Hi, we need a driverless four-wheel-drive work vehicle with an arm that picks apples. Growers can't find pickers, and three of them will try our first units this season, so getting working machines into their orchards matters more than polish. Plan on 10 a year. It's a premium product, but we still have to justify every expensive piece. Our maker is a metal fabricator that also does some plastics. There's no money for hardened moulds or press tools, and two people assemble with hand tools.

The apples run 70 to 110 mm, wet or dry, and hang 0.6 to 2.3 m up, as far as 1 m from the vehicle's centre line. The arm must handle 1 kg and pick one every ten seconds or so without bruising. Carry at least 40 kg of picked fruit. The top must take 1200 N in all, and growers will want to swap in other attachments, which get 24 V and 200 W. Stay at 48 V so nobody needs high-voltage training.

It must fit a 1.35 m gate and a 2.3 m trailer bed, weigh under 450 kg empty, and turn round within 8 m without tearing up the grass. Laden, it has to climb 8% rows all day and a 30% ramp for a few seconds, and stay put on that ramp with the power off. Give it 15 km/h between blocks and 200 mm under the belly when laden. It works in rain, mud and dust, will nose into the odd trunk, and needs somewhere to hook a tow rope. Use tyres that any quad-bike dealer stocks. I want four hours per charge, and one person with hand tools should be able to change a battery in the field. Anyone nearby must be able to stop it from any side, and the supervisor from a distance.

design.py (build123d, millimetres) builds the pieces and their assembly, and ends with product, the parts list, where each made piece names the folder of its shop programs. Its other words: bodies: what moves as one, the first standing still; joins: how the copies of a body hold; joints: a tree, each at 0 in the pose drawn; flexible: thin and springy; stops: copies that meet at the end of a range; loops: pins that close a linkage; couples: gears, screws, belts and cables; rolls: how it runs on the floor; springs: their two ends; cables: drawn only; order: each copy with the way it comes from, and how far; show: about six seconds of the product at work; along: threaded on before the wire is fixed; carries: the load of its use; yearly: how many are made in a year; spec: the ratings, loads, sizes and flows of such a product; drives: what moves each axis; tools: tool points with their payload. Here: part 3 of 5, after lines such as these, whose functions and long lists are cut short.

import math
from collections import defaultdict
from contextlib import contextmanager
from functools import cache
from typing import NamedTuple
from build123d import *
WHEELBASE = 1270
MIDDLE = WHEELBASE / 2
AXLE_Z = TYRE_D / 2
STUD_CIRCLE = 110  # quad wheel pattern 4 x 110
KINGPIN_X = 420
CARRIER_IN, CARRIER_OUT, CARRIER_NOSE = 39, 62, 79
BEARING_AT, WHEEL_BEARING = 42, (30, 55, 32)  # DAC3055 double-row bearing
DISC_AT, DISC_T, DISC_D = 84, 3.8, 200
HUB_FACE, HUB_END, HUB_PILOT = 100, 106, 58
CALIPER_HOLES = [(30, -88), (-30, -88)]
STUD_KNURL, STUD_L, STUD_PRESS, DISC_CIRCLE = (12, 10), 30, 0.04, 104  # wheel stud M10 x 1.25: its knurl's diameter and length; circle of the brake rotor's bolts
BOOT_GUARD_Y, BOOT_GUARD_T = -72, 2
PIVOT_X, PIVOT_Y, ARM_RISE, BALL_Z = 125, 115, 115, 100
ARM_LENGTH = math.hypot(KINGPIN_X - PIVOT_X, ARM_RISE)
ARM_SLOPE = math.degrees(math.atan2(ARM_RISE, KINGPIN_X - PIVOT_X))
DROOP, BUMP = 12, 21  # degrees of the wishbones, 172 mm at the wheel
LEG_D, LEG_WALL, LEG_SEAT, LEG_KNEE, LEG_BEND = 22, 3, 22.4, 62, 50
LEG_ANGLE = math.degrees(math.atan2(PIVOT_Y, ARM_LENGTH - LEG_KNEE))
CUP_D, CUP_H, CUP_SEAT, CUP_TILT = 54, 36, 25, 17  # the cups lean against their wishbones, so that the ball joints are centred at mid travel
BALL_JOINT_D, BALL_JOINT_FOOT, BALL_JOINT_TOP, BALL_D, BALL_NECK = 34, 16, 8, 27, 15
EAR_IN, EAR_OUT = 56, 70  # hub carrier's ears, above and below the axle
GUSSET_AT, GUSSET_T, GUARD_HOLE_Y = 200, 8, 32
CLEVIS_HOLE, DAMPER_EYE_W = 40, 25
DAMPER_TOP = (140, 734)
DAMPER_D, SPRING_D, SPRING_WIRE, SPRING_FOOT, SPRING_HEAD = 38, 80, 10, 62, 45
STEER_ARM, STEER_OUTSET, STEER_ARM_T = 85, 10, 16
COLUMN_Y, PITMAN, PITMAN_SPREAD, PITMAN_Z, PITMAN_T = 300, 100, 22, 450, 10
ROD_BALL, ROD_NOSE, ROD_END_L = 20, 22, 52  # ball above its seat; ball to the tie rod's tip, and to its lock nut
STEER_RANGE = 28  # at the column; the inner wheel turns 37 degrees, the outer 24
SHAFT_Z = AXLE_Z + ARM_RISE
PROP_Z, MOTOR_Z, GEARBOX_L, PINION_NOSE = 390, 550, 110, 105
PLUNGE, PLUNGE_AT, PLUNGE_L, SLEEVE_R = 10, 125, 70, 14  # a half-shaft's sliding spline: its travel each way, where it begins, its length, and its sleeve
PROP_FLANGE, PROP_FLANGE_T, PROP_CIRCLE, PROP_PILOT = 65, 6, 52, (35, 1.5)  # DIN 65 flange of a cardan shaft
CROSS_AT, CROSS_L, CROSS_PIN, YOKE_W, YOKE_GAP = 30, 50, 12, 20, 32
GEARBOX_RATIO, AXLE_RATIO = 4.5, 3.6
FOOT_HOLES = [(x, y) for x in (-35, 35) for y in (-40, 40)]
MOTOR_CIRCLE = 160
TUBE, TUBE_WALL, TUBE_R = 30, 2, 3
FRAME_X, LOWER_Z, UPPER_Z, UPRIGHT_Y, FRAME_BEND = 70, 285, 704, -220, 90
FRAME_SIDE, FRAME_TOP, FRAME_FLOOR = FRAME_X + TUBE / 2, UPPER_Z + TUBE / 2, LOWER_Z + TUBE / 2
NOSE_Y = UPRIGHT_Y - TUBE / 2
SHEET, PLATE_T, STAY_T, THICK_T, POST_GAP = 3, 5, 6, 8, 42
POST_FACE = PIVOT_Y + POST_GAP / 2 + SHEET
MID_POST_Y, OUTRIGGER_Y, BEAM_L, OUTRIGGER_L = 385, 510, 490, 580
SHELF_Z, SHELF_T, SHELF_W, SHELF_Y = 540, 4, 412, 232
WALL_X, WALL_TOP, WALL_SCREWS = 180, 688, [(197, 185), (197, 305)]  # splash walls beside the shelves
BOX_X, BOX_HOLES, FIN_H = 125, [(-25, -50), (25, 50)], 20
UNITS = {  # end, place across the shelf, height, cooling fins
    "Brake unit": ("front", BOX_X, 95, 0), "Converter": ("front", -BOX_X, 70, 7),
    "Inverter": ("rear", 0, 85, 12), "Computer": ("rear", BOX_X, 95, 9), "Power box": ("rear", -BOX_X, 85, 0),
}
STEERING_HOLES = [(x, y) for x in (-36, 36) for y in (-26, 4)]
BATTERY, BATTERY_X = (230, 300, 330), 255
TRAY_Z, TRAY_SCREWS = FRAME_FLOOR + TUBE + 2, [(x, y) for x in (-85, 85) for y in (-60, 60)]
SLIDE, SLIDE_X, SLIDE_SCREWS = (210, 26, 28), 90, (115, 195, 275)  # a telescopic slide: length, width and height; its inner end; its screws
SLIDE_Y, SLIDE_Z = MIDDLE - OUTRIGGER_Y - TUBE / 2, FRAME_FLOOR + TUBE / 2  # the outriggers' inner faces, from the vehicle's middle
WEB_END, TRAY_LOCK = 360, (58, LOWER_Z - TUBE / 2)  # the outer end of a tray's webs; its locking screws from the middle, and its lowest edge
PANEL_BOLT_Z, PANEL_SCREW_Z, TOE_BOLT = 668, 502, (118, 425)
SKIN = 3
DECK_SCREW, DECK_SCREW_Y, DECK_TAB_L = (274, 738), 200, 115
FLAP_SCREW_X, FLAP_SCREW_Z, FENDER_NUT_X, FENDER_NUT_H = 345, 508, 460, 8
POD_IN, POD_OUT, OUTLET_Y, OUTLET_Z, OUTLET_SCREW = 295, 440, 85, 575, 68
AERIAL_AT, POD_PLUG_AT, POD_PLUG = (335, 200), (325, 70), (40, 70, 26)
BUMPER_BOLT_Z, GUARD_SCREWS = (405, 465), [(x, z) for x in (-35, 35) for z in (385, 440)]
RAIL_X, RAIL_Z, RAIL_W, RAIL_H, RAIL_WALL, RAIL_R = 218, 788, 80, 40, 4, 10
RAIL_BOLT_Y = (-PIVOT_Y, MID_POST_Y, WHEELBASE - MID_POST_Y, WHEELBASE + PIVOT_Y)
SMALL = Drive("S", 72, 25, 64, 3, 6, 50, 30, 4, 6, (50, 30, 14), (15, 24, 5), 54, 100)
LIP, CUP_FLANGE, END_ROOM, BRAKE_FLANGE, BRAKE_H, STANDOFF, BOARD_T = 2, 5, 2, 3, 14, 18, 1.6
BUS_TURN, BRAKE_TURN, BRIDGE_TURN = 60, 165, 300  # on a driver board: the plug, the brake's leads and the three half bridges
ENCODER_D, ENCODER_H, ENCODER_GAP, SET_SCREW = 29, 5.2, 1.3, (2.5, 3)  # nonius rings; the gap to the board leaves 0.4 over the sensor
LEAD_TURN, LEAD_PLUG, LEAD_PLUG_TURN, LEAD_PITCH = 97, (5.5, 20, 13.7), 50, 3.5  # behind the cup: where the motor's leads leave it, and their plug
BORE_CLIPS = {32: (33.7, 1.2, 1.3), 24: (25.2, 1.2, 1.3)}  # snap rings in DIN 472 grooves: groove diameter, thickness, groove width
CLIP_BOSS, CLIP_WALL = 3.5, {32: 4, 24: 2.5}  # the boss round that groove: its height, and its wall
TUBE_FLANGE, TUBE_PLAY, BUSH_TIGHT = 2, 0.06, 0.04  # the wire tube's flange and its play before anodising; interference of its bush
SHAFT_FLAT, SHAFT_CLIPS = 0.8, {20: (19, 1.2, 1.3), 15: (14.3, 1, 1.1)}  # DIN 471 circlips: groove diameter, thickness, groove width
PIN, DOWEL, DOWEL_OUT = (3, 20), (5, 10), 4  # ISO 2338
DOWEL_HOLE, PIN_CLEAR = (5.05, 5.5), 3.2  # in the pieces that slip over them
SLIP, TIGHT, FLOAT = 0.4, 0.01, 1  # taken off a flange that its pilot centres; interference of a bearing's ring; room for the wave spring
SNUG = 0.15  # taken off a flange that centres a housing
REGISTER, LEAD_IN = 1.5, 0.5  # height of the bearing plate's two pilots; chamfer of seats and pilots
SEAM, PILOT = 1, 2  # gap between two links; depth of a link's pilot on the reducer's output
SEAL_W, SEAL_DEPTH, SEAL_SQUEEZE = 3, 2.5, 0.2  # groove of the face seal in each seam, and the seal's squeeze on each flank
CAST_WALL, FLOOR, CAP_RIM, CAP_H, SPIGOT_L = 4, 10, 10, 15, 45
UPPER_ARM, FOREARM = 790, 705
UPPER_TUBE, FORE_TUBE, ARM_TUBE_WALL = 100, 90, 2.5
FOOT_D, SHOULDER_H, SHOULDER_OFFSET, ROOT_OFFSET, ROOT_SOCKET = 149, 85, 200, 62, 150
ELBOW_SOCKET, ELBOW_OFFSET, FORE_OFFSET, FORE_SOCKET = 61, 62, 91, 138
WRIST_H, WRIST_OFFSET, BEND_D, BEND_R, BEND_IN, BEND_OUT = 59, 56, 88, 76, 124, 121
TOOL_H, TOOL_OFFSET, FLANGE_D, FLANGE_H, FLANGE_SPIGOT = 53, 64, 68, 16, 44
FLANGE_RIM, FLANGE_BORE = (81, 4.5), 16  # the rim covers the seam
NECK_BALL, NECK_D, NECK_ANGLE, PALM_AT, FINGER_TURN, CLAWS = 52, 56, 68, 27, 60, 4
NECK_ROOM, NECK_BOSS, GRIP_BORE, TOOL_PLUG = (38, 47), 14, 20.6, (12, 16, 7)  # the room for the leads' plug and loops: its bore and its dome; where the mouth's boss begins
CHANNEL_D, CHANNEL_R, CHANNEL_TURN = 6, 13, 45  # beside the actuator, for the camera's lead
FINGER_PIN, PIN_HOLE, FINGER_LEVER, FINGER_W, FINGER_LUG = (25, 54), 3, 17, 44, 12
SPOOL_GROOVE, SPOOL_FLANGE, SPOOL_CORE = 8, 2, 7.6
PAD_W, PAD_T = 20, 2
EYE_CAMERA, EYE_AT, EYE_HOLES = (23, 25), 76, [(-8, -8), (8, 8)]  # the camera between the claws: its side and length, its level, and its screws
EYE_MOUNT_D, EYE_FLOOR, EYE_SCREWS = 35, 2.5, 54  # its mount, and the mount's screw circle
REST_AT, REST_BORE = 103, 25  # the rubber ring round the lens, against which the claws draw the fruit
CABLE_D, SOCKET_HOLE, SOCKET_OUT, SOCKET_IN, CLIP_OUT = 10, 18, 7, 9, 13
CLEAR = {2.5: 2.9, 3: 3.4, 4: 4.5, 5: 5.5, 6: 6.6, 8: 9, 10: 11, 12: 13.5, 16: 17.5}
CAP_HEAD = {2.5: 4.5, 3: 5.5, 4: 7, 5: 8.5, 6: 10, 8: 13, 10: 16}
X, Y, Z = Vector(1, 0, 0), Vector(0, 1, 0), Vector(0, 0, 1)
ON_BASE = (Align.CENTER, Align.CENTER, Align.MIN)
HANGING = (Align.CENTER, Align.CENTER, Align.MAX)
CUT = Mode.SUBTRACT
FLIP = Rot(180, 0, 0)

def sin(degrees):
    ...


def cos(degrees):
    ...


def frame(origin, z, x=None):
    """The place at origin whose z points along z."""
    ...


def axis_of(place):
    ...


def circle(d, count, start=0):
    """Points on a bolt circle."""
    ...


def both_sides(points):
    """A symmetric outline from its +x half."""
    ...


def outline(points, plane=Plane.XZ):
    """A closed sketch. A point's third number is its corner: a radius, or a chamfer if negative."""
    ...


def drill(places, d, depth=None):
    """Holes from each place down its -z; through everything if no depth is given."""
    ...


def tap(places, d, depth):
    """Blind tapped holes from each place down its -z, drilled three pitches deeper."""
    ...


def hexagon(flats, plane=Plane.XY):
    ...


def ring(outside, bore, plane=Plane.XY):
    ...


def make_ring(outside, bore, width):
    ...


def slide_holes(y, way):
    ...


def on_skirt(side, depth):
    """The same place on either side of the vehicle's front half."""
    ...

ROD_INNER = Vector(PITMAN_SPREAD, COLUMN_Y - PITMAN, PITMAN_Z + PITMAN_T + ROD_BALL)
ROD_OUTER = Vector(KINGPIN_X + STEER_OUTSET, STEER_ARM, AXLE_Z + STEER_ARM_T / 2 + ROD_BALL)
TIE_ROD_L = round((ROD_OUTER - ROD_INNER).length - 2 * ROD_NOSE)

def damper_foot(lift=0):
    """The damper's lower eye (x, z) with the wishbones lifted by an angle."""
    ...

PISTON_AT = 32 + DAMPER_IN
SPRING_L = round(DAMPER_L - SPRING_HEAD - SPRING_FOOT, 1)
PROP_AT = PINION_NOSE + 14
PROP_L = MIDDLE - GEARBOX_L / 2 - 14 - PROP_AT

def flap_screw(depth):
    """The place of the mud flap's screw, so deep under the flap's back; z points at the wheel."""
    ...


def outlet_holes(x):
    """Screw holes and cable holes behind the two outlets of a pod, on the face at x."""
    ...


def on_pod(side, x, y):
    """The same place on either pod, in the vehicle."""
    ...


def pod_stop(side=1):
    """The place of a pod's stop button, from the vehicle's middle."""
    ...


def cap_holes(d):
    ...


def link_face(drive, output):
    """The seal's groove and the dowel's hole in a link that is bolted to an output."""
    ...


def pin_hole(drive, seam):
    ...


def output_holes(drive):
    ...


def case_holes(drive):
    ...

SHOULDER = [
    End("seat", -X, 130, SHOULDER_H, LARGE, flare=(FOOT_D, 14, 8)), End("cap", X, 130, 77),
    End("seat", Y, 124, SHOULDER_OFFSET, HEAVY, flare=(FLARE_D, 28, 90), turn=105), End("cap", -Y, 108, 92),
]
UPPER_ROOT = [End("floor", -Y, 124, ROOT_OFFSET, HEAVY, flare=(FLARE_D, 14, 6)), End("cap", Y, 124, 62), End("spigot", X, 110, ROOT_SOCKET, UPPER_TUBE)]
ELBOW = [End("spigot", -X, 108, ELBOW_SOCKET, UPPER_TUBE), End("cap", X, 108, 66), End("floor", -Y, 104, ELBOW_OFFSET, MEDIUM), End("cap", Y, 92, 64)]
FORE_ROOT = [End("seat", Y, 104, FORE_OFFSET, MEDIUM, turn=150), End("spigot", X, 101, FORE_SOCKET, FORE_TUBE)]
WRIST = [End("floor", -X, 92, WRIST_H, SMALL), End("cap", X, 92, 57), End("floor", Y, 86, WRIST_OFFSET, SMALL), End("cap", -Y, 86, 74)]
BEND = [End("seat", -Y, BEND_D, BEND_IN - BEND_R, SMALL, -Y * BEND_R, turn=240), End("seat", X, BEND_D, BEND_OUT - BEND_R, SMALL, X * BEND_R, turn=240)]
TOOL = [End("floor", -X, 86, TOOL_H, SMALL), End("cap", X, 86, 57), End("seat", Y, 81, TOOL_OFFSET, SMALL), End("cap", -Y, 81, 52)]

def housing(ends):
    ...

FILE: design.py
def make_shoulder_housing():
    return housing(SHOULDER)


def make_upper_arm_root():
    return housing(UPPER_ROOT)


def make_elbow_housing():
    return housing(ELBOW)


def make_forearm_root():
    return housing(FORE_ROOT)


def make_wrist_housing():
    return housing(WRIST)


def make_wrist_bend():
    return housing(BEND)


def make_tool_housing():
    return housing(TOOL)


UPPER_TUBE_L = UPPER_ARM - ROOT_SOCKET - ELBOW_SOCKET
FORE_TUBE_L = FOREARM - FORE_SOCKET - WRIST_H - SEAM
UPPER_SOCKET_AT, FORE_SOCKET_AT = 190, 235


def tube_screws(d, length):
    """Two screws at each end, on the back of the tube."""
    return [frame((x, d / 2, 0), Y) for x in (14, 32, length - 32, length - 14)]


def tube_socket(d, at):
    return frame((at, d / 2, 0), Y)


def arm_tube(d, length, socket):
    with BuildPart() as part:
        extrude(ring(d, d - 2 * ARM_TUBE_WALL, Plane.YZ), length)
        drill(tube_screws(d, length), CLEAR[5], 10)
        drill([tube_socket(d, socket)], SOCKET_HOLE, 10)
    return part.part


def make_upper_arm_tube():
    return arm_tube(UPPER_TUBE, UPPER_TUBE_L, UPPER_SOCKET_AT)


def make_forearm_tube():
    return arm_tube(FORE_TUBE, FORE_TUBE_L, FORE_SOCKET_AT)

def make_forearm_sleeve():
    """Bonded into the forearm's end, where it holds the cartridge of the forearm roll.."""
    r, seat, neck, deep = FORE_TUBE / 2 - ARM_TUBE_WALL - 0.15, SMALL.d / 2 + 0.02, SMALL.cup_d / 2 + 0.75, SMALL.seat - SEAM
    with BuildPart() as part:
        revolve(outline([(seat, 0, -0.5), (r, 0, -0.5), (r, -deep - 12, -1), (neck, -deep - 12), (neck, -deep, -0.5), (seat, -deep)]), Axis.Z)
        tap([(x, y, -deep) for x, y in case_holes(SMALL)], SMALL.case_screw, 6)
        pin_hole(SMALL, Pos(0, 0, SEAM))
        drill([frame((0, r, -z), Y) for z in (14, 32)], 5, 8)
    return part.part


def make_cap(d, cable=False):
    """The cap of a barrel of diameter d: a proud rim, a ring groove and a raised centre."""
    r, spigot = d / 2 + 3, d / 2 - CAP_RIM - 0.15
    with BuildPart() as part:
        skin = [(r - 3, 0), (r, 2), (r, 7, 1), (r - 7, 12, 2), (0.62 * r, 13), (0.6 * r, 11.5), (0.54 * r, 11.5), (0.52 * r, CAP_H, 1.5), (0, CAP_H)]
        revolve(outline([(spigot, -5, -0.8), (spigot, 0), *skin, (0, CAP_H - 3), (0.45 * r, CAP_H - 3), (0.47 * r, 8.5), (spigot - 2.5, 8.5), (spigot - 2.5, -5)]), Axis.Z)
        screws = [(x, y, CAP_H) for x, y in cap_holes(d)]
        drill(screws, CLEAR[3])
        drill(screws, 6.4, CAP_H - 5)
        if cable:
            drill([(0, 0, 0)], SOCKET_HOLE)
    return part.part


# ---------------------------------------------------------------- joint cartridges


def make_reducer_case(drive):
    """Strain-wave unit: circular spline and the outer ring of its crossed-roller bearing. A recess in its back takes the bearing plate's pilot."""
    r, out, recess, back = drive.d / 2, drive.out_d / 2 + 0.1, drive.out_d / 2 + 1, -drive.gear
    with BuildPart() as part:
        inside = [(recess, back, -0.3), (recess, back + REGISTER + 0.5), (out - 4, back + REGISTER + 0.5), (out - 4, back + 6), (out, back + 6)]
        revolve(outline([(out, -SEAM), (r, -SEAM, -0.5), (r, back, -0.5), *inside]), Axis.Z)
        screws = [(x, y, 0) for x, y in case_holes(drive)]
        drill(screws, CLEAR[drive.case_screw])
        drill(screws, CAP_HEAD[drive.case_screw] + 0.5, case_screw_seat(drive))
        drill([frame((*drive.pin, back), -Z)], PIN_CLEAR, 4)
    return part.part


def case_screw_length(drive):
    return {3: 35, 4: 45, 5: 55, 6: 70}[drive.case_screw]


def case_screw_seat(drive):
    return drive.seat + 1.6 * drive.case_screw - case_screw_length(drive)


def wave_size(drive):
    """Outside diameter, and top and bottom, of the wave generator."""
    return drive.out_d - 10, 11 - drive.gear, 1 - drive.gear


def make_reducer_output(drive):
    """Output flange with the flexspline's cup."""
    r, (wave, top, _) = drive.out_d / 2, wave_size(drive)
    with BuildPart() as part:
        revolve(outline([(drive.tube_d / 2, PILOT), (r, PILOT, -0.5), (r, 6.1 - drive.gear), (wave / 2 + 0.3, 6.1 - drive.gear), (wave / 2 + 0.3, top + 4), (drive.tube_d / 2, top + 4)]), Axis.Z)
        drill([(x, y, PILOT) for x, y in output_holes(drive)], drive.out_screw, output_screw_length(drive) - FLOOR + PILOT + 2)
        drill([(*drive.dowel, PILOT)], DOWEL[0], DOWEL[1] - DOWEL_OUT)
    return part.part


def output_screw_length(drive):
    return {4: 16, 5: 16, 8: 20}[drive.out_screw]


def flatted(drive, plane):
    """The bore of a hub that the rotor shaft drives by its two flats."""
    with BuildSketch(plane) as sketch:
        Circle(drive.shaft_d / 2 + 0.02)
        Rectangle(drive.shaft_d - 2 * SHAFT_FLAT + 0.04, drive.d, mode=Mode.INTERSECT)
    return sketch.sketch


def make_wave_generator(drive):
    """Its hub drives the cam through an Oldham coupling, and holds the fixed bearing's inner ring against the shaft's shoulder."""
    (wave, top, bottom), foot = wave_size(drive), -drive.gear - LIP
    with BuildPart() as part:
        revolve(outline([(0, foot), (rotor_seat(drive) / 2, foot), (rotor_seat(drive) / 2, bottom), (wave / 2, bottom), (wave / 2, top), (0, top)]), Axis.Z)
        extrude(flatted(drive, Plane.XY.offset(foot)), top - foot, mode=CUT)
    return part.part


def make_shaft_circlip(d):
    """It tapers from its back to its gap."""
    groove, thickness, _ = SHAFT_CLIPS[d]
    with BuildPart() as part:
        with Locations((-0.5, 0, 0)):
            Cylinder(groove / 2 + 2, thickness, align=ON_BASE)
        Hole(groove / 2)
        with Locations((groove / 2, 0, 0)):
            Box(10, 3, 10, mode=CUT)
    return part.part


def make_bearing_plate(drive):
    """Holds the fixed bearing between a lip and a retaining ring; one pilot centres it in the reducer, and the other centres the motor cup."""
    _, outside, width = drive.bearing
    groove, _, groove_w = BORE_CLIPS[outside]
    r, seat, front, back = (drive.d - SLIP) / 2, (outside - TIGHT) / 2, -drive.gear, -drive.cup_at
    pilot, spigot, boss = drive.out_d / 2 + 0.99, drive.stator[0] / 2 + 0.01, outside / 2 + CLIP_WALL[outside]
    with BuildPart() as part:
        face = [(seat - 1.5, front), (pilot - 5, front), (pilot - 5, front + REGISTER), (pilot, front + REGISTER, -0.3), (pilot, front), (r, front, -0.5)]
        rear = [(r, back, -0.5), (spigot, back), (spigot, back - REGISTER, -0.3), (boss, back - REGISTER), (boss, back - CLIP_BOSS, -0.3)]
        revolve(outline([*face, *rear, (seat, back - CLIP_BOSS, -0.4), (seat, back + width), (seat - 1.5, back + width)]), Axis.Z)
        drill([(0, 0, back)], groove, groove_w)
        drill(case_holes(drive), CLEAR[drive.case_screw])
        drill([drive.pin], PIN[0])
    return part.part


def make_retaining_ring(d):
    """A snap ring of flat wire, which has no lugs to touch the shaft."""
    groove, thickness, _ = BORE_CLIPS[d]
    with BuildPart() as part:
        extrude(ring(groove, d - 3.2), thickness)
        with Locations((d / 2, 0, 0)):
            Box(10, d / 4, 10, mode=CUT)
    return part.part


def make_wave_spring(bearing):
    """Behind the floating bearing's outer ring; drawn at its fitted height, 1 mm under its free one."""
    return make_ring(bearing[1] - 0.4, bearing[1] - 4.4, FLOAT)


def lead_hole(drive):
    """Where the motor's leads leave the cup."""
    return circle(drive.stator[0] - 13, 1, -LEAD_TURN)[0]


def make_motor_cup(drive):
    """The rear bearing slides in its seat. Behind a sunk reducer, the flange centres the housing."""
    _, outside, width = drive.bearing
    r, body, bore, seat = (drive.d - (SNUG if drive.sunk else SLIP)) / 2, drive.cup_d / 2, drive.stator[0] / 2 + 0.02, outside / 2 + 0.01
    top, floor, back = -drive.cup_at, -drive.floor_at, -drive.brake_at
    with BuildPart() as part:
        inside = [(seat - 1.5, back), (seat - 1.5, floor - width - FLOAT), (seat, floor - width - FLOAT), (seat, floor, -0.4), (bore - 1.5, floor), (bore - 1.5, floor + END_ROOM), (bore, floor + END_ROOM), (bore, top, -0.5)]
        revolve(outline([*inside, (r, top, -0.5), (r, -drive.seat, -0.5), (body, -drive.seat), (body, back, -0.5)]), Axis.Z)
        drill(case_holes(drive), CLEAR[drive.case_screw])
        tap([frame((x, y, back), -Z) for x, y in circle(drive.board_circle, 3)], 3, 4.5)
        drill([lead_hole(drive)], drive.leads[2])
        drill([drive.pin], PIN_CLEAR)
    return part.part


def make_lead_grommet(drive):
    """Lines the hole for the motor's leads; the cup's floor is z = 0."""
    length, (_, bore, hole) = drive.brake_at - drive.floor_at, drive.leads
    r, sleeve, flange = bore / 2, hole / 2 - 0.05, hole / 2 + 0.7
    with BuildPart() as part:
        revolve(outline([(r, 1), (flange, 1), (flange, 0), (sleeve, 0), (sleeve, -length), (r, -length)]), Axis.Z)
    return part.part


def make_seam_seal(drive):
    """Drawn as it lies, stretched and squeezed into the next link's groove; its greased lip runs on the housing's rim, outside the reducer's seat and screws, and is bent 0.3.
    Round a sunk reducer the lip leans inward, to stay on the foot."""
    r, lip = drive.groove[1] / 2, -SEAM - 0.3
    bore, outside = r - SEAL_SQUEEZE, r + SEAL_W + SEAL_SQUEEZE
    section = [(bore, 0.6), (bore, SEAL_DEPTH), (outside, SEAL_DEPTH), (outside, 1), (r + 1, 1), (r + 2.6, lip), (r + 1.9, lip), (r, 0.6)]
    with BuildPart() as part:
        revolve(outline([(bore + outside - x if drive.sunk else x, z) for x, z in section]), Axis.Z)
    return part.part


def make_stator(drive):
    outside, bore, length = drive.stator
    with BuildPart() as part:
        extrude(ring(outside, bore, Plane.XY.offset(END_ROOM - drive.floor_at)), length)
    return part.part


def rotor_seat(drive):
    return drive.bearing[0] + 2.5


def make_rotor(drive):
    with BuildPart() as part:
        extrude(ring(drive.stator[1] - 1, rotor_seat(drive) + 0.04, Plane.XY.offset(END_ROOM + 2 - drive.floor_at)), drive.stator[2] - 4)
    return part.part


def shaft_flats(drive):
    """From z to z: under the wave generator, and under the brake's hub and the encoder ring."""
    return (-drive.gear - LIP - LEAD_IN, wave_size(drive)[1] + 2.8), (ENCODER_GAP + 0.2 - drive.board_at, -drive.brake_at)


def make_rotor_shaft(drive):
    """Hollow; from the top it carries circlip, wave generator, bearing, rotor, bearing, brake hub and encoder ring. Its end holds the wire tube's bush."""
    d, _, width = drive.bearing
    groove, _, groove_w = SHAFT_CLIPS[d]
    bore, hub, seat, body = d / 2 - 2.25, drive.shaft_d / 2, (d + TIGHT) / 2, rotor_seat(drive) / 2
    (_, top), (end, _) = shaft_flats(drive)
    front, rear = -drive.cup_at, -drive.floor_at
    with BuildPart() as part:
        upper = [(bore, top), (hub, top, -0.5), (hub, front + width), (seat, front + width - LEAD_IN), (seat, front), (body, front, -0.3)]
        lower = [(body, rear + END_ROOM + 2), (body + 2, rear + END_ROOM + 2), (body + 2, rear + 1), (body, rear + 1), (body, rear), (seat, rear), (seat, rear - width), (hub, rear - width - 0.5), (hub, end, -0.5)]
        _, socket, deep = drive.bush
        revolve(outline([*upper, *lower, (socket / 2, end, -0.3), (socket / 2, end + deep), (bore, end + deep)]), Axis.Z)
        extrude(ring(d + 1, groove, Plane.XY.offset(wave_size(drive)[1])), groove_w, mode=CUT)
        for low, high in shaft_flats(drive):
            with Locations(*[(side * (hub - SHAFT_FLAT + 2), 0, low) for side in (-1, 1)]):
                Box(4, d, high - low, align=ON_BASE, mode=CUT)
    return part.part


def make_brake(drive):
    """Spring-applied brake: flange and coil body, from z = 0 toward +z."""
    r, body, hub = drive.board_d / 2 - 1, drive.board_circle / 2 - 4, drive.bearing[0] / 2 + 3.3
    with BuildPart() as part:
        revolve(outline([(hub, 0), (r, 0), (r, BRAKE_FLANGE), (body, BRAKE_FLANGE), (body, BRAKE_H, -1), (hub, BRAKE_H), (hub, 6.2), (body - 2, 6.2), (body - 2, 3.8), (hub, 3.8)]), Axis.Z)
        drill(circle(drive.board_circle, 3), CLEAR[3])
        with BuildSketch():
            with Locations(Rot(0, 0, LEAD_TURN) * Pos(r, 0)):
                SlotOverall(22 if drive is SMALL else 24, drive.leads[2])
        extrude(amount=BRAKE_H, mode=CUT)
    return part.part


def make_brake_disc(drive):
    bore, body = drive.bearing[0] / 2 - 0.08, drive.board_circle / 2 - 4
    with BuildPart() as part:
        revolve(outline([(0, 1), (bore + 3, 1), (bore + 3, 4), (body - 4.5, 4), (body - 4.5, 6), (bore + 3, 6), (bore + 3, 12), (0, 12)]), Axis.Z)
        extrude(flatted(drive, Plane.XY), BRAKE_H, mode=CUT)
    return part.part


def make_standoff():
    """Male-female M3 standoff."""
    with BuildPart() as part:
        extrude(hexagon(5), STANDOFF)
        Cylinder(1.5, BRAKE_FLANGE + 3.5, align=HANGING)
        drill([(0, 0, STANDOFF)], 3, 7)
    return part.part


def ring_face(drive):
    """The level of the output encoder ring's face."""
    return -drive.board_at - BOARD_T - ENCODER_GAP


def make_wire_tube(drive):
    """Turns with the output, on whose face its flange stops, and runs in a bush at its far end.
    It shields the cable from the fast shaft, and its rear shoulder sets the gap of the output encoder's ring."""
    r, bore, seat, step = (drive.tube_d - TUBE_PLAY) / 2, drive.tube_bore / 2, drive.tube_seat / 2, ring_face(drive)
    flange, top, end = drive.tube_d / 2 + 1.5, PILOT + TUBE_FLANGE, step - ENCODER_H - 0.5
    with BuildPart() as part:
        outside = [(flange, top, -0.3), (flange, PILOT), (r, PILOT), (r, step + 1), (r - 0.1, step), (seat, step), (seat, end, -0.3)]
        revolve(outline([(bore, end, -0.3), (bore, top, -0.3), *outside]), Axis.Z)
    return part.part


def make_tube_bush(drive):
    bore, outside, length = drive.bush
    r = (outside + BUSH_TIGHT) / 2
    with BuildPart() as part:
        revolve(outline([(bore / 2, 0, -0.2), (r, 0), (r, length, -0.1), (bore / 2, length, -0.3)]), Axis.Z)
    return part.part


def encoder_ring(d, bore):
    """A hub with a set screw under a disc of 32 and 31 pole pairs, whose face is z = 0. Its field dies away within 2 mm."""
    hub = bore / 2 + SET_SCREW[1] + 0.5
    with BuildPart() as part:
        revolve(outline([(bore / 2, 0), (d / 2, 0), (d / 2, -1.2), (hub, -1.2), (hub, -ENCODER_H, -0.3), (bore / 2, -ENCODER_H, -0.3)]), Axis.Z)
        drill([set_screw(hub)], SET_SCREW[0], hub)
    return part.part


def set_screw(r):
    return frame((-r, 0, 2 - ENCODER_H), -X)


def make_motor_encoder_ring(drive):
    return encoder_ring(drive.motor_ring_d, drive.shaft_d + 0.04)


def make_set_screw(d, length):
    with BuildPart() as part:
        revolve(outline([(0, -length), (d / 2, -length, -0.4), (d / 2, 0), (0, 0)]), Axis.Z)
        extrude(hexagon(0.52 * d), -1.2, mode=CUT)
    return part.part


def make_dowel(d, length):
    with BuildPart() as part:
        revolve(outline([(0, 0), (d / 2, 0, -0.3), (d / 2, length, -0.3), (0, length)]), Axis.Z)
    return part.part


def make_plug(size):
    """Parts a lead from its pigtail; the wires run along y."""
    with BuildPart() as part:
        Box(*size, align=ON_BASE)
    return part.part


def make_wrist_breaker():
    with BuildPart() as part:
        Box(9, 24, 30, align=ON_BASE)
    return part.part


def make_output_encoder_ring(drive):
    return encoder_ring(ENCODER_D, drive.tube_seat + 0.06)


def make_driver_board(drive):
    with BuildPart() as part:
        extrude(ring(drive.board_d, drive.board_hole), BOARD_T)
        drill(circle(drive.board_circle, 3), 3.2)
        with Locations(Pos(*drive.plugs[1]) * Rot(0, 0, BRIDGE_TURN)):
            with GridLocations(0, drive.phase_holes[0], 1, 3):
                Hole(drive.phase_holes[1] / 2)
    return part.part


# ---------------------------------------------------------------- gripper


def flange_screws(r):
    return [frame((x, y, FLANGE_H + 7), (x, y, 0)) for x, y in circle(2 * r, 3, 30)]


def make_tool_flange():
    r, spigot, pilot, bore = FLANGE_D / 2, FLANGE_SPIGOT / 2 - 0.1, SMALL.out_d / 2 + 0.02, FLANGE_BORE / 2
    rim, high = FLANGE_RIM[0] / 2, FLANGE_RIM[1]
    with BuildPart() as part:
        outside = [(rim, 0), (rim, high, -0.5), (r, high), (r, FLANGE_H, -2), (spigot, FLANGE_H), (spigot, FLANGE_H + 13, -1)]
        revolve(outline([(pilot, 0, -0.4), *outside, (bore, FLANGE_H + 13), (bore, PILOT), (pilot, PILOT)]), Axis.Z)
        link_face(SMALL, Location())
        screws = [(x, y, FLANGE_H + 13) for x, y in output_holes(SMALL)]
        drill(screws, CLEAR[4])
        drill(screws, 7.5, FLANGE_H + 13 - FLOOR)
        tap(flange_screws(spigot), 3, 7)
    return part.part


def make_slip_ring():
    """A sealed capsule, bonded into the tool flange, whose bore it closes."""
    r, top = FLANGE_BORE / 2 - 0.05, FLANGE_H + 13
    with BuildPart() as part:
        revolve(outline([(0, 5), (3, 5), (3, 8), (r, 8, -0.5), (r, top), (r + 2, top), (r + 2, top + 0.8), (0, top + 0.8)]), Axis.Z)
    return part.part


def neck_mouth():
    """The gripper's frame on the neck: its origin is the ball's centre, and z points to the fingertips."""
    return frame((0, 0, NECK_BALL), (sin(NECK_ANGLE), 0, cos(NECK_ANGLE)), Y)


PALM_SCREWS = circle(27, 3, CHANNEL_TURN + 60)
EYE_FEET = circle(EYE_SCREWS, CLAWS, 180 / CLAWS)
CLAW_TURNS = [360 * k / CLAWS for k in range(CLAWS)]


def actuator_bore(plane):
    """The actuator's bore, with a channel in its side."""
    with BuildSketch(plane) as sketch:
        Circle(GRIP_BORE / 2)
        with Locations(Rot(0, 0, CHANNEL_TURN) * Pos(CHANNEL_R / 2, 0)):
            SlotCenterToCenter(CHANNEL_R, CHANNEL_D)
    return sketch.sketch


def make_neck():
    """Hollow behind the boss that takes the palm's screws."""
    r, grip = NECK_D / 2, neck_mouth() * Rot(0, 0, FINGER_TURN)
    with BuildPart() as room:
        with Locations((0, 0, FLANGE_H)):
            Cylinder(NECK_ROOM[0] / 2, NECK_BALL - FLANGE_H, align=ON_BASE)
        with Locations((0, 0, NECK_BALL)):
            Sphere(NECK_ROOM[1] / 2)
        split(bisect_by=Plane(grip).offset(NECK_BOSS), keep=Keep.BOTTOM)
    with BuildPart() as part:
        with Locations((0, 0, FLANGE_H)):
            Cylinder(r - 1.5, NECK_BALL - FLANGE_H, align=ON_BASE)
        with Locations(neck_mouth()):
            Sphere(r)
            Cylinder(19, PALM_AT + 2, align=ON_BASE)
        split(bisect_by=Plane(grip).offset(PALM_AT), keep=Keep.BOTTOM)
        drill([frame((0, 0, FLANGE_H), -Z)], FLANGE_SPIGOT + 0.2, 14)
        add(room.part, mode=CUT)
        extrude(actuator_bore(Plane(grip)), PALM_AT, mode=CUT)
        drill([grip * Pos(x, y, PALM_AT) for x, y in PALM_SCREWS], 2.3, 9)
        drill(flange_screws(r), CLEAR[3], 8)
    return part.part


def finger_pin(length):
    """The place of a finger's pin, seen from the gripper's frame."""
    return frame((FINGER_PIN[0], -length / 2, FINGER_PIN[1]), Y)


def make_palm():
    """A tulip with a slot for each claw."""
    r, high = FINGER_PIN
    with BuildPart() as part:
        revolve(outline([(0, PALM_AT), (20, PALM_AT, 1), (33, 43, 30), (39, high + 4, 1.5), (17, high + 4), (17, PALM_AT + 3), (0, PALM_AT + 3)]), Axis.Z)
        extrude(actuator_bore(Plane.XY), high, mode=CUT)
        with BuildSketch(Plane.XY.offset(high - 11)):
            with PolarLocations(r + 2, CLAWS):
                Rectangle(30, FINGER_LUG + 0.6)
        extrude(amount=20, mode=CUT)
        drill([Rot(0, 0, turn) * finger_pin(0) * Pos(0, 0, 35) for turn in CLAW_TURNS], PIN_HOLE, 70)
        drill(PALM_SCREWS, 3.2)
        drill([(x, y, high + 4) for x, y in EYE_FEET], 2.3, 11)
        drill([frame((x, y, PALM_AT + 4.5), (x, y, 0)) for x, y in circle(64, 3, CHANNEL_TURN)], 3, 16)  # drains
    return part.part


def make_camera_mount():
    """Legs between the claws carry a hood over the spool."""
    r, foot, floor, toe = EYE_MOUNT_D / 2, FINGER_PIN[1] + 4, EYE_AT - EYE_FLOOR, EYE_SCREWS / 2 + 4
    with BuildPart() as part:
        leg = outline([(r - 2, floor + 12), (r - 2, floor), (r + 0.5, floor - 4), (r + 0.5, foot), (toe, foot), (toe, foot + 3.5), (r + 6, foot + 3.5), (r + 6, floor)])
        with PolarLocations(0, CLAWS, 180 / CLAWS):
            add(extrude(leg, 3, both=True, mode=Mode.PRIVATE))
        with Locations((0, 0, floor)):
            Cylinder(r, REST_AT - floor, align=ON_BASE)
        with BuildSketch(Plane.XY.offset(EYE_AT)):
            RectangleRounded(EYE_CAMERA[0] + 0.5, EYE_CAMERA[0] + 0.5, 3)
        extrude(amount=REST_AT - EYE_AT, mode=CUT)
        drill(EYE_FEET, 3.2)
        drill(EYE_HOLES, CLEAR[3])
        drill([(0, 0)], 9)  # passes the lead's plug
    return part.part


def make_palm_camera():
    """A sealed cube with its lens in front and its lead at the back."""
    side, length = EYE_CAMERA
    with BuildPart() as part:
        with BuildSketch(Plane.XY.offset(EYE_AT)):
            RectangleRounded(side, side, 3)
        extrude(amount=length - 6)
        revolve(outline([(0, EYE_AT), (8.5, EYE_AT), (8.5, EYE_AT + length, -0.8), (6, EYE_AT + length), (5, EYE_AT + length - 1), (0, EYE_AT + length - 1)]), Axis.Z)
        drill([frame((x, y, EYE_AT), -Z) for x, y in EYE_HOLES], 3, 5)
    return part.part


def make_fruit_rest():
    """A ring of food-grade rubber."""
    return make_ring(EYE_MOUNT_D, REST_BORE, PAD_T)


FINGER_BACK = [(40, 60), (69, 120), (65, 180)]
FINGER_FACE = [(60, 180), (61, 122), (24, 64)]  # the pads meet an apple of 70 to 110 mm 12 degrees or more past its equator, and the tips close behind it


def make_finger():
    """A bellied petal with a round back and tip, on a lug whose lever reaches into the spool."""
    r, high = FINGER_PIN
    with BuildSketch(Plane.XZ) as side:
        with BuildLine():
            ThreePointArc(*FINGER_BACK)
            Polyline(FINGER_BACK[-1], (0, FINGER_BACK[-1][1]), (0, FINGER_BACK[0][1]), FINGER_BACK[0])
        make_face()
    with BuildSketch(Plane.XZ) as hollow:
        with BuildLine():
            ThreePointArc(*FINGER_FACE)
            Polyline(FINGER_FACE[-1], (FINGER_FACE[-1][0], 50), (-80, 50), (-80, 190), (FINGER_FACE[0][0], 190), FINGER_FACE[0])
        make_face()
    with BuildPart() as part:
        revolve(side.sketch, Axis.Z)
        extrude(hollow.sketch, 80, both=True, mode=CUT)
        front = both_sides([(14, FINGER_BACK[-1][1] - 1, 13), (FINGER_W / 2, 100, 150), (13, 59)])
        extrude(outline(front, Plane.YZ), 90, dir=X, mode=Mode.INTERSECT)
        with BuildSketch(Plane.XZ):
            with Locations((r, high)):
                Circle(6)
            with Locations((r - FINGER_LEVER, high)):
                Circle(SPOOL_GROOVE / 2 - 0.1)
            Polygon((r - FINGER_LEVER, high - 2.3), (r, high - 5), (r + 5, high - 2), (r + 12, high + 9), (r, high + 9), (r - 4, high + 5), (r - FINGER_LEVER, high + 2.3), align=None)
        extrude(amount=FINGER_LUG / 2, both=True)
        tip = r - FINGER_LEVER - SPOOL_GROOVE / 2
        for side in (-1, 1):  # the levers' ends taper, to meet in the spool
            extrude(outline([(tip, side * 3), (tip + 6, side * (FINGER_LUG / 2 + 0.5)), (tip, side * (FINGER_LUG / 2 + 0.5))], Plane.XY), high + 6, dir=Z, mode=CUT)
        drill([finger_pin(0)], PIN_HOLE + 0.4)
    return part.part


def pad_section():
    with BuildSketch(Plane.XZ) as sketch:
        with BuildLine():
            face = ThreePointArc(*FINGER_FACE, mode=Mode.PRIVATE).trim(0.05, 0.6)
            add(face)
            offset(amount=PAD_T, side=Side.RIGHT)
        make_face()
    return sketch.sketch


def make_finger_pad():
    """A pad of food-grade rubber on the claw's inner face."""
    with BuildPart() as part:
        extrude(pad_section(), PAD_W / 2, both=True)
    return part.part


def make_grip_actuator():
    """Geared linear actuator with three ears."""
    with BuildPart() as part:
        revolve(outline([(0, -14), (10, -14), (10, PALM_AT + 5), (6, PALM_AT + 5), (6, 42), (2.55, 42), (2.55, 14), (0, 14)]), Axis.Z)
        with BuildSketch(Plane.XY.offset(PALM_AT + 3)):
            with PolarLocations(11, 3, CHANNEL_TURN + 60):
                SlotCenterToCenter(5, 6.4)
        extrude(amount=2)
        drill(PALM_SCREWS, 3.2)
    return part.part


SPOOL_AT = FINGER_PIN[1] - SPOOL_GROOVE / 2 - SPOOL_FLANGE


def make_grip_rod():
    with BuildPart() as part:
        revolve(outline([(0, 22), (2.5, 22), (2.5, SPOOL_AT), (1.5, SPOOL_AT), (1.5, SPOOL_AT + 8), (0, SPOOL_AT + 8)]), Axis.Z)
    return part.part


def make_grip_spool():
    """Screwed on the actuator's rod."""
    low, high = SPOOL_AT + SPOOL_FLANGE, SPOOL_AT + SPOOL_FLANGE + SPOOL_GROOVE
    with BuildPart() as part:
        revolve(outline([(1.5, SPOOL_AT), (11, SPOOL_AT, -0.3), (11, low), (SPOOL_CORE / 2, low), (SPOOL_CORE / 2, high), (11, high), (11, high + SPOOL_FLANGE, -0.3), (1.5, high + SPOOL_FLANGE)]), Axis.Z)
    return part.part


# ---------------------------------------------------------------- where each copy goes, and in which order

places, bodies = defaultdict(list), defaultdict(list, frame=[])
joins, joints, loops, couples, stops, springs, drives = [], [], [], [], [], [], []
cables, boards = [], {}
benches = [[]]  # the order of assembly; a group that is built aside has a bench of its own


def lay(piece, place, body="frame"):
    """Lists a copy and gives its name."""
    places[piece].append(place)
    name = f"{piece}-{len(places[piece])}"
    bodies[body].append(name)
    return name


def step(names, way=None, travel=60):
    """way is the side that the copies come from, or a list of moves from their place outward."""
    move = {} if way is None else {"path": way} if isinstance(way, list) else {"from": way, "travel": travel}
    benches[-1].append({"put": list(names), **move})


def put(piece, place, way=None, travel=60, body="frame", **held):
    """Lays a copy, fits it, and joins it: weld=[copies], press=[copies] and so on."""
    name = lay(piece, place, body)
    step([name], way, travel)
    joins.extend([name, other, kind] for kind, others in held.items() for other in others)
    return name


def fasten(piece, seats, body="frame", travel=None, singly=False):
    """Screws or nuts, each from the +z of its seat; those that come from one side go in one step."""
    steps = defaultdict(list)
    for k, seat in enumerate(seats):
        steps[tuple(round(v, 5) for v in axis_of(seat)), k * singly].append(lay(piece, seat, body))
    for (way, _), names in steps.items():
        step(names, way, travel or (float(piece.rpartition("x")[2]) + 1 if "x" in piece[-5:] else 22))


def bolt(piece, nut, seats, grip, body="frame"):
    fasten(piece, seats, body)
    fasten(nut, [seat * Pos(0, 0, -grip) * FLIP for seat in seats], body, singly=True)


@contextmanager
def aside(name, way, travel=60):
    benches.append([])
    yield
    steps = benches.pop()
    benches[-1].append({"group": name, "steps": steps})
    step(["@" + name], way, travel)


def joint(name, kind, on, moves, at, axis, **more):
    joints.append({"name": name, "type": kind, "on": on, "moves": moves, "at": Vector(at), "axis": Vector(axis), **more})


def cable(d, *way, bend=None, finish="black rubber"):
    """A cable through points with rounded corners; a body's name in the list holds the points after it."""
    held, points = [], []
    for item in way:
        if isinstance(item, str):
            body = item
        else:
            held.append(body)
            points.append(item.position if isinstance(item, Location) else Vector(item))
    legs = [b - a for a, b in zip(points, points[1:])]
    through = [[held[0], points[0], legs[0].normalized()]]
    for k, (before, after) in enumerate(zip(legs, legs[1:]), 1):
        room = min(before.length * (0.95 if k == 1 else 0.48), after.length * (0.95 if k == len(legs) - 1 else 0.48))
        reach = min(room, max(d, (bend or 3.6 * d) * math.tan(math.radians(before.get_angle(after) / 2))))
        through += [[held[k], points[k] + leg.normalized() * (side * reach), leg.normalized()] for side, leg in ((-1, before), (1, after))]
    cables.append({"d": d, "finish": finish, "through": [*through, [held[-1], points[-1], legs[-1].normalized()]]})


ENDS = {"front": Location(), "rear": Pos(0, WHEELBASE, 0) * Rot(0, 0, 180)}  # the rear is the front, turned round


def weld_frame():
    lower = [put("Lower rail", Pos(side * FRAME_X, MIDDLE, 0), Z) for side in (-1, 1)]
    riggers = [put("Outrigger", end * Pos(0, OUTRIGGER_Y, FRAME_FLOOR + TUBE / 2), Z, weld=lower) for end in ENDS.values()]
    for y in (0, MIDDLE, WHEELBASE):
        put("Drive plate", Pos(0, y, FRAME_FLOOR), Z, weld=lower)
    upper, mid = [], defaultdict(list)
    for side, rail in zip((-1, 1), lower):
        for end, y in zip(ENDS, RAIL_BOLT_Y[1:3]):
            mid[end].append(put("Mid post", frame((side * FRAME_X, y, (LOWER_Z + UPPER_Z) / 2), X, Z), Z, weld=[rail]))
        upper.append(put("Upper rail", frame((side * FRAME_X, MIDDLE, UPPER_Z), Z, Y), Z, weld=[rail, mid["front"][-1], mid["rear"][-1]]))
    for end, turn in ENDS.items():
        sides = (-1, 1) if end == "front" else (1, -1)
        inner = []
        for k, side in enumerate(sides):
            for y in (-PIVOT_Y, PIVOT_Y):
                post = put("Pivot post", turn * frame((side * FRAME_SIDE, y, 0), Z, X * side), X * (2 * k - 1), weld=[lower[k], upper[k]])
            inner.append(post)
        tray = put(f"{end.title()} shelf", turn * Pos(0, 0, SHELF_Z), X, 420, weld=inner + mid[end])
        stay = put("Flap stay", turn, X, 600, weld=[tray])
        for x in (0, -2 * FLAP_SCREW_X):
            nut = turn * Pos(x, 0, 0) * flap_screw(-SHEET) * FLIP
            put("Weld nut M6", nut, axis_of(nut), 6, weld=[stay])
        for y in (-DAMPER_EYE_W / 2 - 0.25, DAMPER_EYE_W / 2 + 0.25 + PLATE_T):
            put("Damper plate", turn * Plane.XZ.offset(-y).location, Z, weld=upper)
        for y in (MID_POST_Y, -PIVOT_Y, PIVOT_Y):
            beam = put("Cross beam", turn * Pos(0, y, FRAME_TOP + TUBE / 2), Z, weld=upper)
            for side in (-1, 1):
                put("Frame sleeve", turn * Pos(side * RAIL_X, y, FRAME_TOP), Z, 35, weld=[beam])
                if y != MID_POST_Y:
                    put("Fender stay", turn * frame((0, y, 0), Z, X * side), -Z, weld=[beam])
        for side in (-1, 1):
            at = turn * frame((0, DECK_SCREW_Y + TUBE / 2 - DECK_TAB_L / 2, 0), Z, X * side)
            tab = put("Deck tab", at, Z, 20, weld=[beam])
            nut = turn * on_skirt(side, SKIN + SHEET) * FLIP
            put("Weld nut M6", nut, axis_of(nut), 6, weld=[tab])
    for turn, rigger in zip(ENDS.values(), riggers):
        for x in (side * x for side in (-1, 1) for x in SLIDE_SCREWS):
            at = turn * frame((x, OUTRIGGER_Y - TUBE / 2, SLIDE_Z), Y)
            put("Frame sleeve", at, axis_of(at), 35, weld=[rigger])
    for side, rail in zip((-1, 1), lower):
        for y in (-TRAY_LOCK[0], TRAY_LOCK[0]):
            at = frame((side * FRAME_SIDE, MIDDLE + y, LOWER_Z), X * -side)
            sleeve = put("Frame sleeve", at, X * side, 35, weld=[rail])
            put("Weld nut M8", at * Pos(0, 0, TUBE), X * -side, 10, weld=[sleeve])
        for z in BUMPER_BOLT_Z:
            put("Frame sleeve", frame((side * FRAME_X, NOSE_Y, z), Y), -Y, 35, weld=[rail])


def fit_driveline():
    feet = lambda y: fasten("Bolt M10x25", [Pos(u, y + v, FRAME_FLOOR) * FLIP for u, v in FOOT_HOLES])
    flange_screws, pushed_back = [], {}
    for end, turn in ENDS.items():
        at, inward = turn * Pos(0, 0, SHAFT_Z), Plane(turn).y_dir
        shaft = turn * frame((0, 0, PROP_Z), Y)
        pinion, differential = lay("Pinion", shaft, "propeller"), lay("Differential", at, f"{end} axle")
        step([lay("Final drive", at), pinion, differential], [Z, inward * 238, X * 400])
        feet(at.position.Y)
        flanges = [shaft * Pos(0, 0, PROP_AT), shaft * Pos(0, 0, PROP_AT + PROP_L) * FLIP]
        fixed, sliding = (
            [lay("Propeller flange", flange, "propeller"), lay("Joint cross", flange * Pos(0, 0, CROSS_AT), "propeller"), lay(piece, flanges[0], "propeller")]
            for flange, piece in zip(flanges, ("Propeller tube", "Slip yoke"))
        )
        step(fixed + sliding, [inward * 20, Z * 70, inward * 272, X * 220, Z * 500])
        pushed_back |= dict.fromkeys(sliding, inward * -4)
        flange_screws += [([flange * Pos(x, y, PROP_FLANGE_T) for x, y in circle(PROP_CIRCLE, 4, 45)], travel) for flange, travel in zip(flanges, (130, 260))]
        joint(f"{end} axle", "hinge", "frame", f"{end} axle", at.position, X)
        couples.append({"follows": f"{end} axle", "drive": "propeller", "ratio": 1 / AXLE_RATIO, "between": [differential, pinion], "unit": True})
    at = Pos(0, MIDDLE, PROP_Z)
    flange = frame((0, MIDDLE + GEARBOX_L / 2, MOTOR_Z), Y)
    with aside("power unit", [Z * 30, X * 220, Z * 500]):
        fast, slow = lay("Gearbox input", flange, "motor"), lay("Gearbox output", at * frame((0, 0, 0), Y), "propeller")
        step([lay("Gearbox", at), fast, slow], Z)
        motor = [lay("Traction motor", flange), lay("Motor shaft", flange, "motor")]
        step(motor, Y)
        fasten("Screw M8x25", [flange * Pos(x, y, 10) for x, y in circle(MOTOR_CIRCLE, 4, 45)])
    benches[-1][-1]["aside"] = pushed_back
    feet(MIDDLE)
    for seats, travel in flange_screws:
        fasten("Screw M6x16", seats, "propeller", travel, singly=True)
    joint("propeller", "hinge", "frame", "propeller", at.position, Y)
    joint("motor", "hinge", "frame", "motor", flange.position, Y)
    couples.append({"follows": "motor", "drive": "propeller", "ratio": -GEARBOX_RATIO, "between": [fast, slow], "unit": True})
    drives.append({"joint": "propeller", "by": motor, "rated": 70, "peak": 210, "speed": 3240, "brake": True})

def fit_steering():
    at = Pos(0, COLUMN_Y, SHELF_Z)
    unit = [lay("Steering unit", at), lay("Steering shaft", at, "steering")]
    step(unit, Z, 330)
    fasten("Screw M8x20", [at * Pos(x, y, -SHELF_T) * FLIP for x, y in STEERING_HOLES])
    put("Pitman arm", Pos(0, COLUMN_Y, PITMAN_Z), [-Z * 35, X * 300], body="steering")
    put("Washer M16", Pos(0, COLUMN_Y, PITMAN_Z) * FLIP, [-Z * 27, X * 200], body="steering")
    fasten("Nut M16", [Pos(0, COLUMN_Y, PITMAN_Z - 3) * FLIP], "steering", 23)
    put("Toe bracket", ENDS["rear"], [-Y * 45, X * 420])
    bolt("Bolt M8x20", "Nut M8", [ENDS["rear"] * frame((side * TOE_BOLT[0], POST_FACE + PLATE_T, TOE_BOLT[1]), Y) for side in (-1, 1)], PLATE_T + SHEET)
    joint("steering", "hinge", "frame", "steering", at.position, Z, range=[-STEER_RANGE, STEER_RANGE])
    drives.append({"joint": "steering", "by": unit, "rated": 70, "peak": 100, "speed": 30})


def weld_wishbone(place, body, upper):
    """Gives the name of its cup; the upper wishbone carries the damper's clevis."""
    up, out = axis_of(place), Plane(place).x_dir
    ball = place * Pos(ARM_LENGTH, 0, 0) * Rot(0, -CUP_TILT, 0)
    cup = put("Upper wishbone cup" if upper else "Wishbone cup", ball * FLIP if upper else ball, up, body=body)
    legs, eyes = [], []
    for turn in (place, place * FLIP):
        along = Plane(turn).y_dir * sin(LEG_ANGLE) - out * cos(LEG_ANGLE)
        legs.append(put("Wishbone leg", turn, along, 20, body, weld=[cup]))
        eyes.append(put("Wishbone eye", turn * frame((0, PIVOT_Y, 0), Y), -out, 20, body, weld=legs[-1:]))
    gusset = put("Wishbone gusset", place * Pos(0, 0, LEG_D / 2), up, 20, body, weld=legs)
    if upper:
        put("Damper clevis", place * Pos(GUSSET_AT, 0, 0), up, 20, body, weld=[gusset])
    for turn, eye in zip((place, place * FLIP), eyes):
        put("Pivot bush", turn * frame((0, PIVOT_Y, 0), Y), Plane(turn).y_dir, 45, body, press=[eye])
    return cup


def fit_corner(end, side):
    """One of four equal corners; side is +1 on the left."""
    name = f"{'left' if side > 0 else 'right'} {end}"
    out, inward, y0 = X * side, Y if end == "front" else -Y, 0 if end == "front" else WHEELBASE
    at = lambda x, y, z: out * x + Y * y0 + inward * y + Z * z
    along, normal = out * cos(ARM_SLOPE) - Z * sin(ARM_SLOPE), out * sin(ARM_SLOPE) + Z * cos(ARM_SLOPE)
    lower, upper, carrier, wheel, bar, sleeve = (f"{name} {part}" for part in ("lower arm", "upper arm", "carrier", "wheel", "half-shaft", "sleeve"))
    centre, inner = at(KINGPIN_X, 0, AXLE_Z), at(PIVOT_X, 0, SHAFT_Z)
    hub = frame(centre, out, inward.cross(out))
    arms = {lower: frame(inner - Z * BALL_Z, normal, along), upper: frame(inner + Z * BALL_Z, normal, along)}
    with aside(f"{name} corner", out, 90):
        knuckle = put("Hub carrier", hub, Z, body=carrier)
        races = [lay("Wheel bearing outer", hub * Pos(0, 0, BEARING_AT), carrier), lay("Wheel bearing inner", hub * Pos(0, 0, BEARING_AT), wheel)]
        step(races, out, 45)
        joins.append([races[0], knuckle, "press"])
        put("Circlip 55", hub * Pos(0, 0, BEARING_AT + WHEEL_BEARING[2]), out, 10, carrier, snap=[knuckle])
        with aside(f"{name} hub", out):
            flange = put("Hub", hub, out, body=wheel)
            studs = [lay("Wheel stud", hub * Pos(x, y, DISC_AT + DISC_T), wheel) for x, y in circle(STUD_CIRCLE, 4, 45)]
            step(studs, -out, STUD_L + 2)
            joins.extend([piece, flange, "press"] for piece in (races[1], *studs))
            put("Brake rotor", hub * Pos(0, 0, DISC_AT), -out, 50, wheel)
            fasten("Bolt M8x12", [hub * Pos(x, y, DISC_AT) * FLIP for x, y in circle(DISC_CIRCLE, 4)], wheel)
        put("Caliper", hub, -inward, 50, carrier)
        if end == "front":
            put("Left boot guard" if side > 0 else "Right boot guard", hub, -out, 20, carrier)
        screw, seat = ("Screw M8x40", CARRIER_IN - BOOT_GUARD_T) if end == "front" else ("Screw M8x35", CARRIER_IN)
        fasten(screw, [hub * Pos(x, y, seat) * FLIP for x, y in CALIPER_HOLES], carrier)
        for (body, place), way in zip(arms.items(), (-1, 1)):
            ball = centre + Z * (way * BALL_Z)
            mouth = axis_of(place * Rot(0, -CUP_TILT, 0)) * -way
            with aside(body, Z * way, 35):
                cup = weld_wishbone(place, body, way > 0)
                socket = lay("Ball joint", frame(ball, mouth), body)
                step([socket, lay("Ball stud", frame(ball, Z * -way), carrier)], mouth, 45)
                joins.append([socket, cup, "press"])
                put("Circlip 34", frame(ball, mouth) * Pos(0, 0, BALL_JOINT_TOP), [mouth * 12, Z * (-way * 60)], body=body, snap=[cup])
            fasten("Nut M12", [frame(centre + Z * (way * EAR_IN), Z * -way)], carrier, 18)
        shaft = [lay("Inner joint", frame(inner, -out, Y), f"{end} axle"), lay("Outer joint", hub, wheel), lay("Half-shaft", frame(inner, along), bar), lay("Half-shaft sleeve", frame(inner, along), sleeve)]
        shaft += [lay("Joint cage", frame(inner, along), f"{name} inner cage"), lay("Joint cage", frame(centre, along), f"{name} outer cage")]
        step(shaft + [lay("Joint boot", frame(inner, along), bar), lay("Joint boot", frame(centre, -along), sleeve)], [-out * 100, -along * 60])
        put("Washer M16", hub * Pos(0, 0, HUB_END), out, 30, wheel)
        fasten("Nut M16", [hub * Pos(0, 0, HUB_END + 3)], wheel, 25)
    for place in arms.values():
        bolt("Bolt M10x65", "Nut M10", [place * frame((0, way * (POST_FACE - POST_GAP - 2 * SHEET), 0), Y * -way) for way in (-1, 1)], POST_GAP + 2 * SHEET)

    foot, top = at(damper_foot().X, 0, damper_foot().Y), at(DAMPER_TOP[0], 0, DAMPER_TOP[1])
    strut = frame(foot, top - foot, Y.cross(top - foot))
    lean = axis_of(strut)
    with aside(f"{name} spring-damper", [(out * 0.8 + Z * 0.6) * 22, out * 200]):
        damper = [lay("Damper body", strut, f"{name} damper"), lay("Damper rod", strut, f"{name} damper rod")]
        step(damper, Z)
        spring = put("Coil spring", strut * Pos(0, 0, SPRING_FOOT), -lean, 300, f"{name} damper rod")
        put("Spring seat", strut * Pos(0, 0, SPRING_FOOT), -lean, 90, f"{name} damper")
    bolt("Bolt M10x45", "Nut M10", [frame(foot + Y * (DAMPER_EYE_W / 2 + 0.25 + SHEET), Y)], DAMPER_EYE_W + 0.5 + 2 * SHEET, upper)
    bolt("Bolt M10x50", "Nut M10", [frame(top + Y * (DAMPER_EYE_W / 2 + 0.25 + PLATE_T), Y)], DAMPER_EYE_W + 0.5 + 2 * PLATE_T)

    base, link = "steering" if end == "front" else "frame", f"{name} tie rod"
    a, b = at(*ROD_INNER), at(*ROD_OUTER)
    run = (b - a).normalized()
    square = Z - run * run.Z
    with aside(f"{name} tie rod", [Z * 31, out * 40, inward * 60, out * 450]):
        put("Tie rod", frame((a + b) / 2 - run * (TIE_ROD_L / 2), run), Z, body=link)
        for nut, end_at, way in (("Lock nut M12", a, -run), ("Left-hand lock nut M12", b, run)):
            put(nut, frame(end_at - way * ROD_END_L, -way), way, 40, link)
        step([lay("Rod end", frame(a, -square, run), link), lay("Rod stud", frame(a, -Z), base)], -run, 35)
        step([lay("Outer rod end", frame(b, -square, -run), link), lay("Outer rod stud", frame(b, -Z), carrier)], run, 35)
    fasten("Nut M10", [frame(a - Z * (ROD_BALL + (PITMAN_T if end == "front" else PLATE_T)), -Z)], base, 25)
    fasten("Nut M10", [frame(b - Z * (ROD_BALL + STEER_ARM_T), -Z)], carrier, 14)

    if end == "front":
        put("Left arm guard" if side > 0 else "Right arm guard", arms[lower], [normal, -Y * 250], body=lower)
        fasten("Flanged screw M6x12", [arms[lower] * Pos(GUSSET_AT, y, LEG_D / 2 + GUSSET_T + 4) for y in (-GUARD_HOLE_Y, GUARD_HOLE_Y)], lower)
    tyre = lay("Tyre", hub, wheel)
    step([lay("Rim", hub, wheel), tyre], out, 200)
    fasten("Wheel nut M10", [hub * Pos(x, y, HUB_FACE) for x, y in circle(STUD_CIRCLE, 4, 45)], wheel, 19)

    joint(f"{name} suspension", "hinge", "frame", lower, arms[lower].position, -Y * side, range=[-DROOP, BUMP])
    joint(f"{name} upper pivot", "hinge", "frame", upper, arms[upper].position, -Y * side)
    joint(f"{name} kingpin", "ball", lower, carrier, centre - Z * BALL_Z, Z)
    joint(f"{name} rod end", "ball", base, link, a, run)
    joint(f"{name} damper eye", "hinge", upper, f"{name} damper", foot, Y)
    joint(f"{name} damper", "slide", f"{name} damper", f"{name} damper rod", foot + lean * PISTON_AT, lean)
    joint(wheel, "hinge", carrier, wheel, centre + out * (BEARING_AT + WHEEL_BEARING[2] / 2), X)
    joint(f"{name} inner cage", "hinge", f"{end} axle", f"{name} inner cage", inner, Z)
    joint(f"{name} inner race", "hinge", f"{name} inner cage", bar, inner, Y)
    joint(f"{name} plunge", "slide", bar, sleeve, inner + along * (PLUNGE_AT + PLUNGE_L / 2), along)
    joint(f"{name} outer race", "hinge", sleeve, f"{name} outer cage", centre, Y)
    loops.append({"between": [upper, carrier], "type": "ball", "at": centre + Z * BALL_Z, "axis": Z})
    loops.append({"between": [link, carrier], "type": "ball", "at": b, "axis": Z})
    loops.append({"between": [f"{name} damper rod", "frame"], "at": top, "axis": Y})
    loops.append({"between": [f"{name} outer cage", wheel], "at": centre, "axis": Z})
    stops.extend({"joint": f"{name} suspension", "at": angle, "between": damper} for angle in (-DROOP, BUMP))
    springs.append({"copy": spring, "from": [f"{name} damper", foot + lean * SPRING_FOOT], "to": [f"{name} damper rod", foot + lean * (SPRING_FOOT + SPRING_L)]})
    return [wheel, tyre]


def fit_electrics():
    for piece, (end, x, *_) in UNITS.items():
        at = ENDS[end] * Pos(x, SHELF_Y, SHELF_Z)
        put(piece, at, X if at.position.X >= 0 else -X, 250)
        fasten("Screw M6x12", [at * Pos(u, v, -SHELF_T) * FLIP for u, v in BOX_HOLES])
    middle = sum(y for _, y in WALL_SCREWS) / 2
    for turn in ENDS.values():
        for side in (-1, 1):
            at = turn * frame((0, middle, 0), Z, X * side)
            put("Splash wall", at, Plane(at).x_dir, 40)
            fasten("Flanged screw M6x12", [turn * Pos(side * x, y, SHELF_Z + SKIN) for x, y in WALL_SCREWS])


def fit_battery(side):
    """The tray runs 230 mm out on two slides, which carry it to their end stops; two screws, reached from under the pod, lock it shut."""
    middle, out = ENDS["front" if side > 0 else "rear"] * Pos(0, MIDDLE, 0), X * side
    slides = [middle * Pos(SLIDE_X + SLIDE[0] / 2, way * SLIDE_Y, SLIDE_Z) * Rot(90 + 90 * way, 0, 0) for way in (-1, 1)]
    for slide in slides:
        step([lay("Slide rail", slide), lay("Slide runner", slide)], Plane(slide).y_dir, 20)
        fasten("Flanged screw M6x35", [slide * hole for hole in slide_holes(-TUBE, -1)])
    with aside(f"{'left' if side > 0 else 'right'} tray", out, 300):
        tray = put("Battery tray", middle, Z)
        half = SLIDE_Y - SLIDE[1]
        webs = [put("Tray web", middle * Plane.XZ.offset(y).location, -Z, 20, weld=[tray]) for y in (-half, half - PLATE_T)]
        put("Tray lock plate", middle * Plane.YZ.offset(FRAME_SIDE).location, -out, 20, weld=webs)
        for hole in outlet_holes(POD_OUT - SKIN - SHEET)[0]:
            put("Weld nut M5", middle * hole * FLIP, -out, 10, weld=[tray])
    for slide in slides:
        fasten("Screw M6x12", [slide * hole for hole in slide_holes(SLIDE[1] + PLATE_T, 1)])
    fasten("Screw M8x45", [middle * frame((FRAME_SIDE + PLATE_T, y, LOWER_Z), X) for y in (-TRAY_LOCK[0], TRAY_LOCK[0])])
    at = middle * Pos(BATTERY_X, 0, TRAY_Z + SHEET)
    put("Battery", at, Z, 480)
    fasten("Screw M8x16", [at * Pos(x, y, -SHEET) * FLIP for x, y in TRAY_SCREWS])


def fit_pod(side, pod):
    """The pod is plugged in and goes over the battery; the screws of its two outlets hold it on the tray."""
    out = X * side
    with aside(pod, out, 200):
        shell = put(pod, Pos(0, MIDDLE, 0), Z)
        put("Pod plug", on_pod(side, *POD_PLUG_AT) * Pos(0, 0, -SKIN), -Z, 10, glue=[shell])
        seat = on_pod(side, *AERIAL_AT)
        put("Aerial", seat, axis_of(seat), 15)
        fasten("Nut M6", [seat * Pos(0, 0, -SKIN) * FLIP], travel=11)
        fit_stop_button(Pos(0, MIDDLE, 0) * pod_stop(side), SKIN)
    for y in (-OUTLET_Y, OUTLET_Y):
        face = frame((side * POD_OUT, MIDDLE + y, OUTLET_Z), out, Y)
        put("Side camera" if y < 0 else "Charge inlet" if side > 0 else "Outlet", face, out, 10)
        fasten("Screw M5x20", [face * Pos(0, v, 10) for v in (-OUTLET_SCREW, OUTLET_SCREW)])


def fit_stop_button(at, wall):
    put("Stop button", at, axis_of(at), 90)
    put("Stop button nut", at * Pos(0, 0, -wall - 6), -axis_of(at), 45)
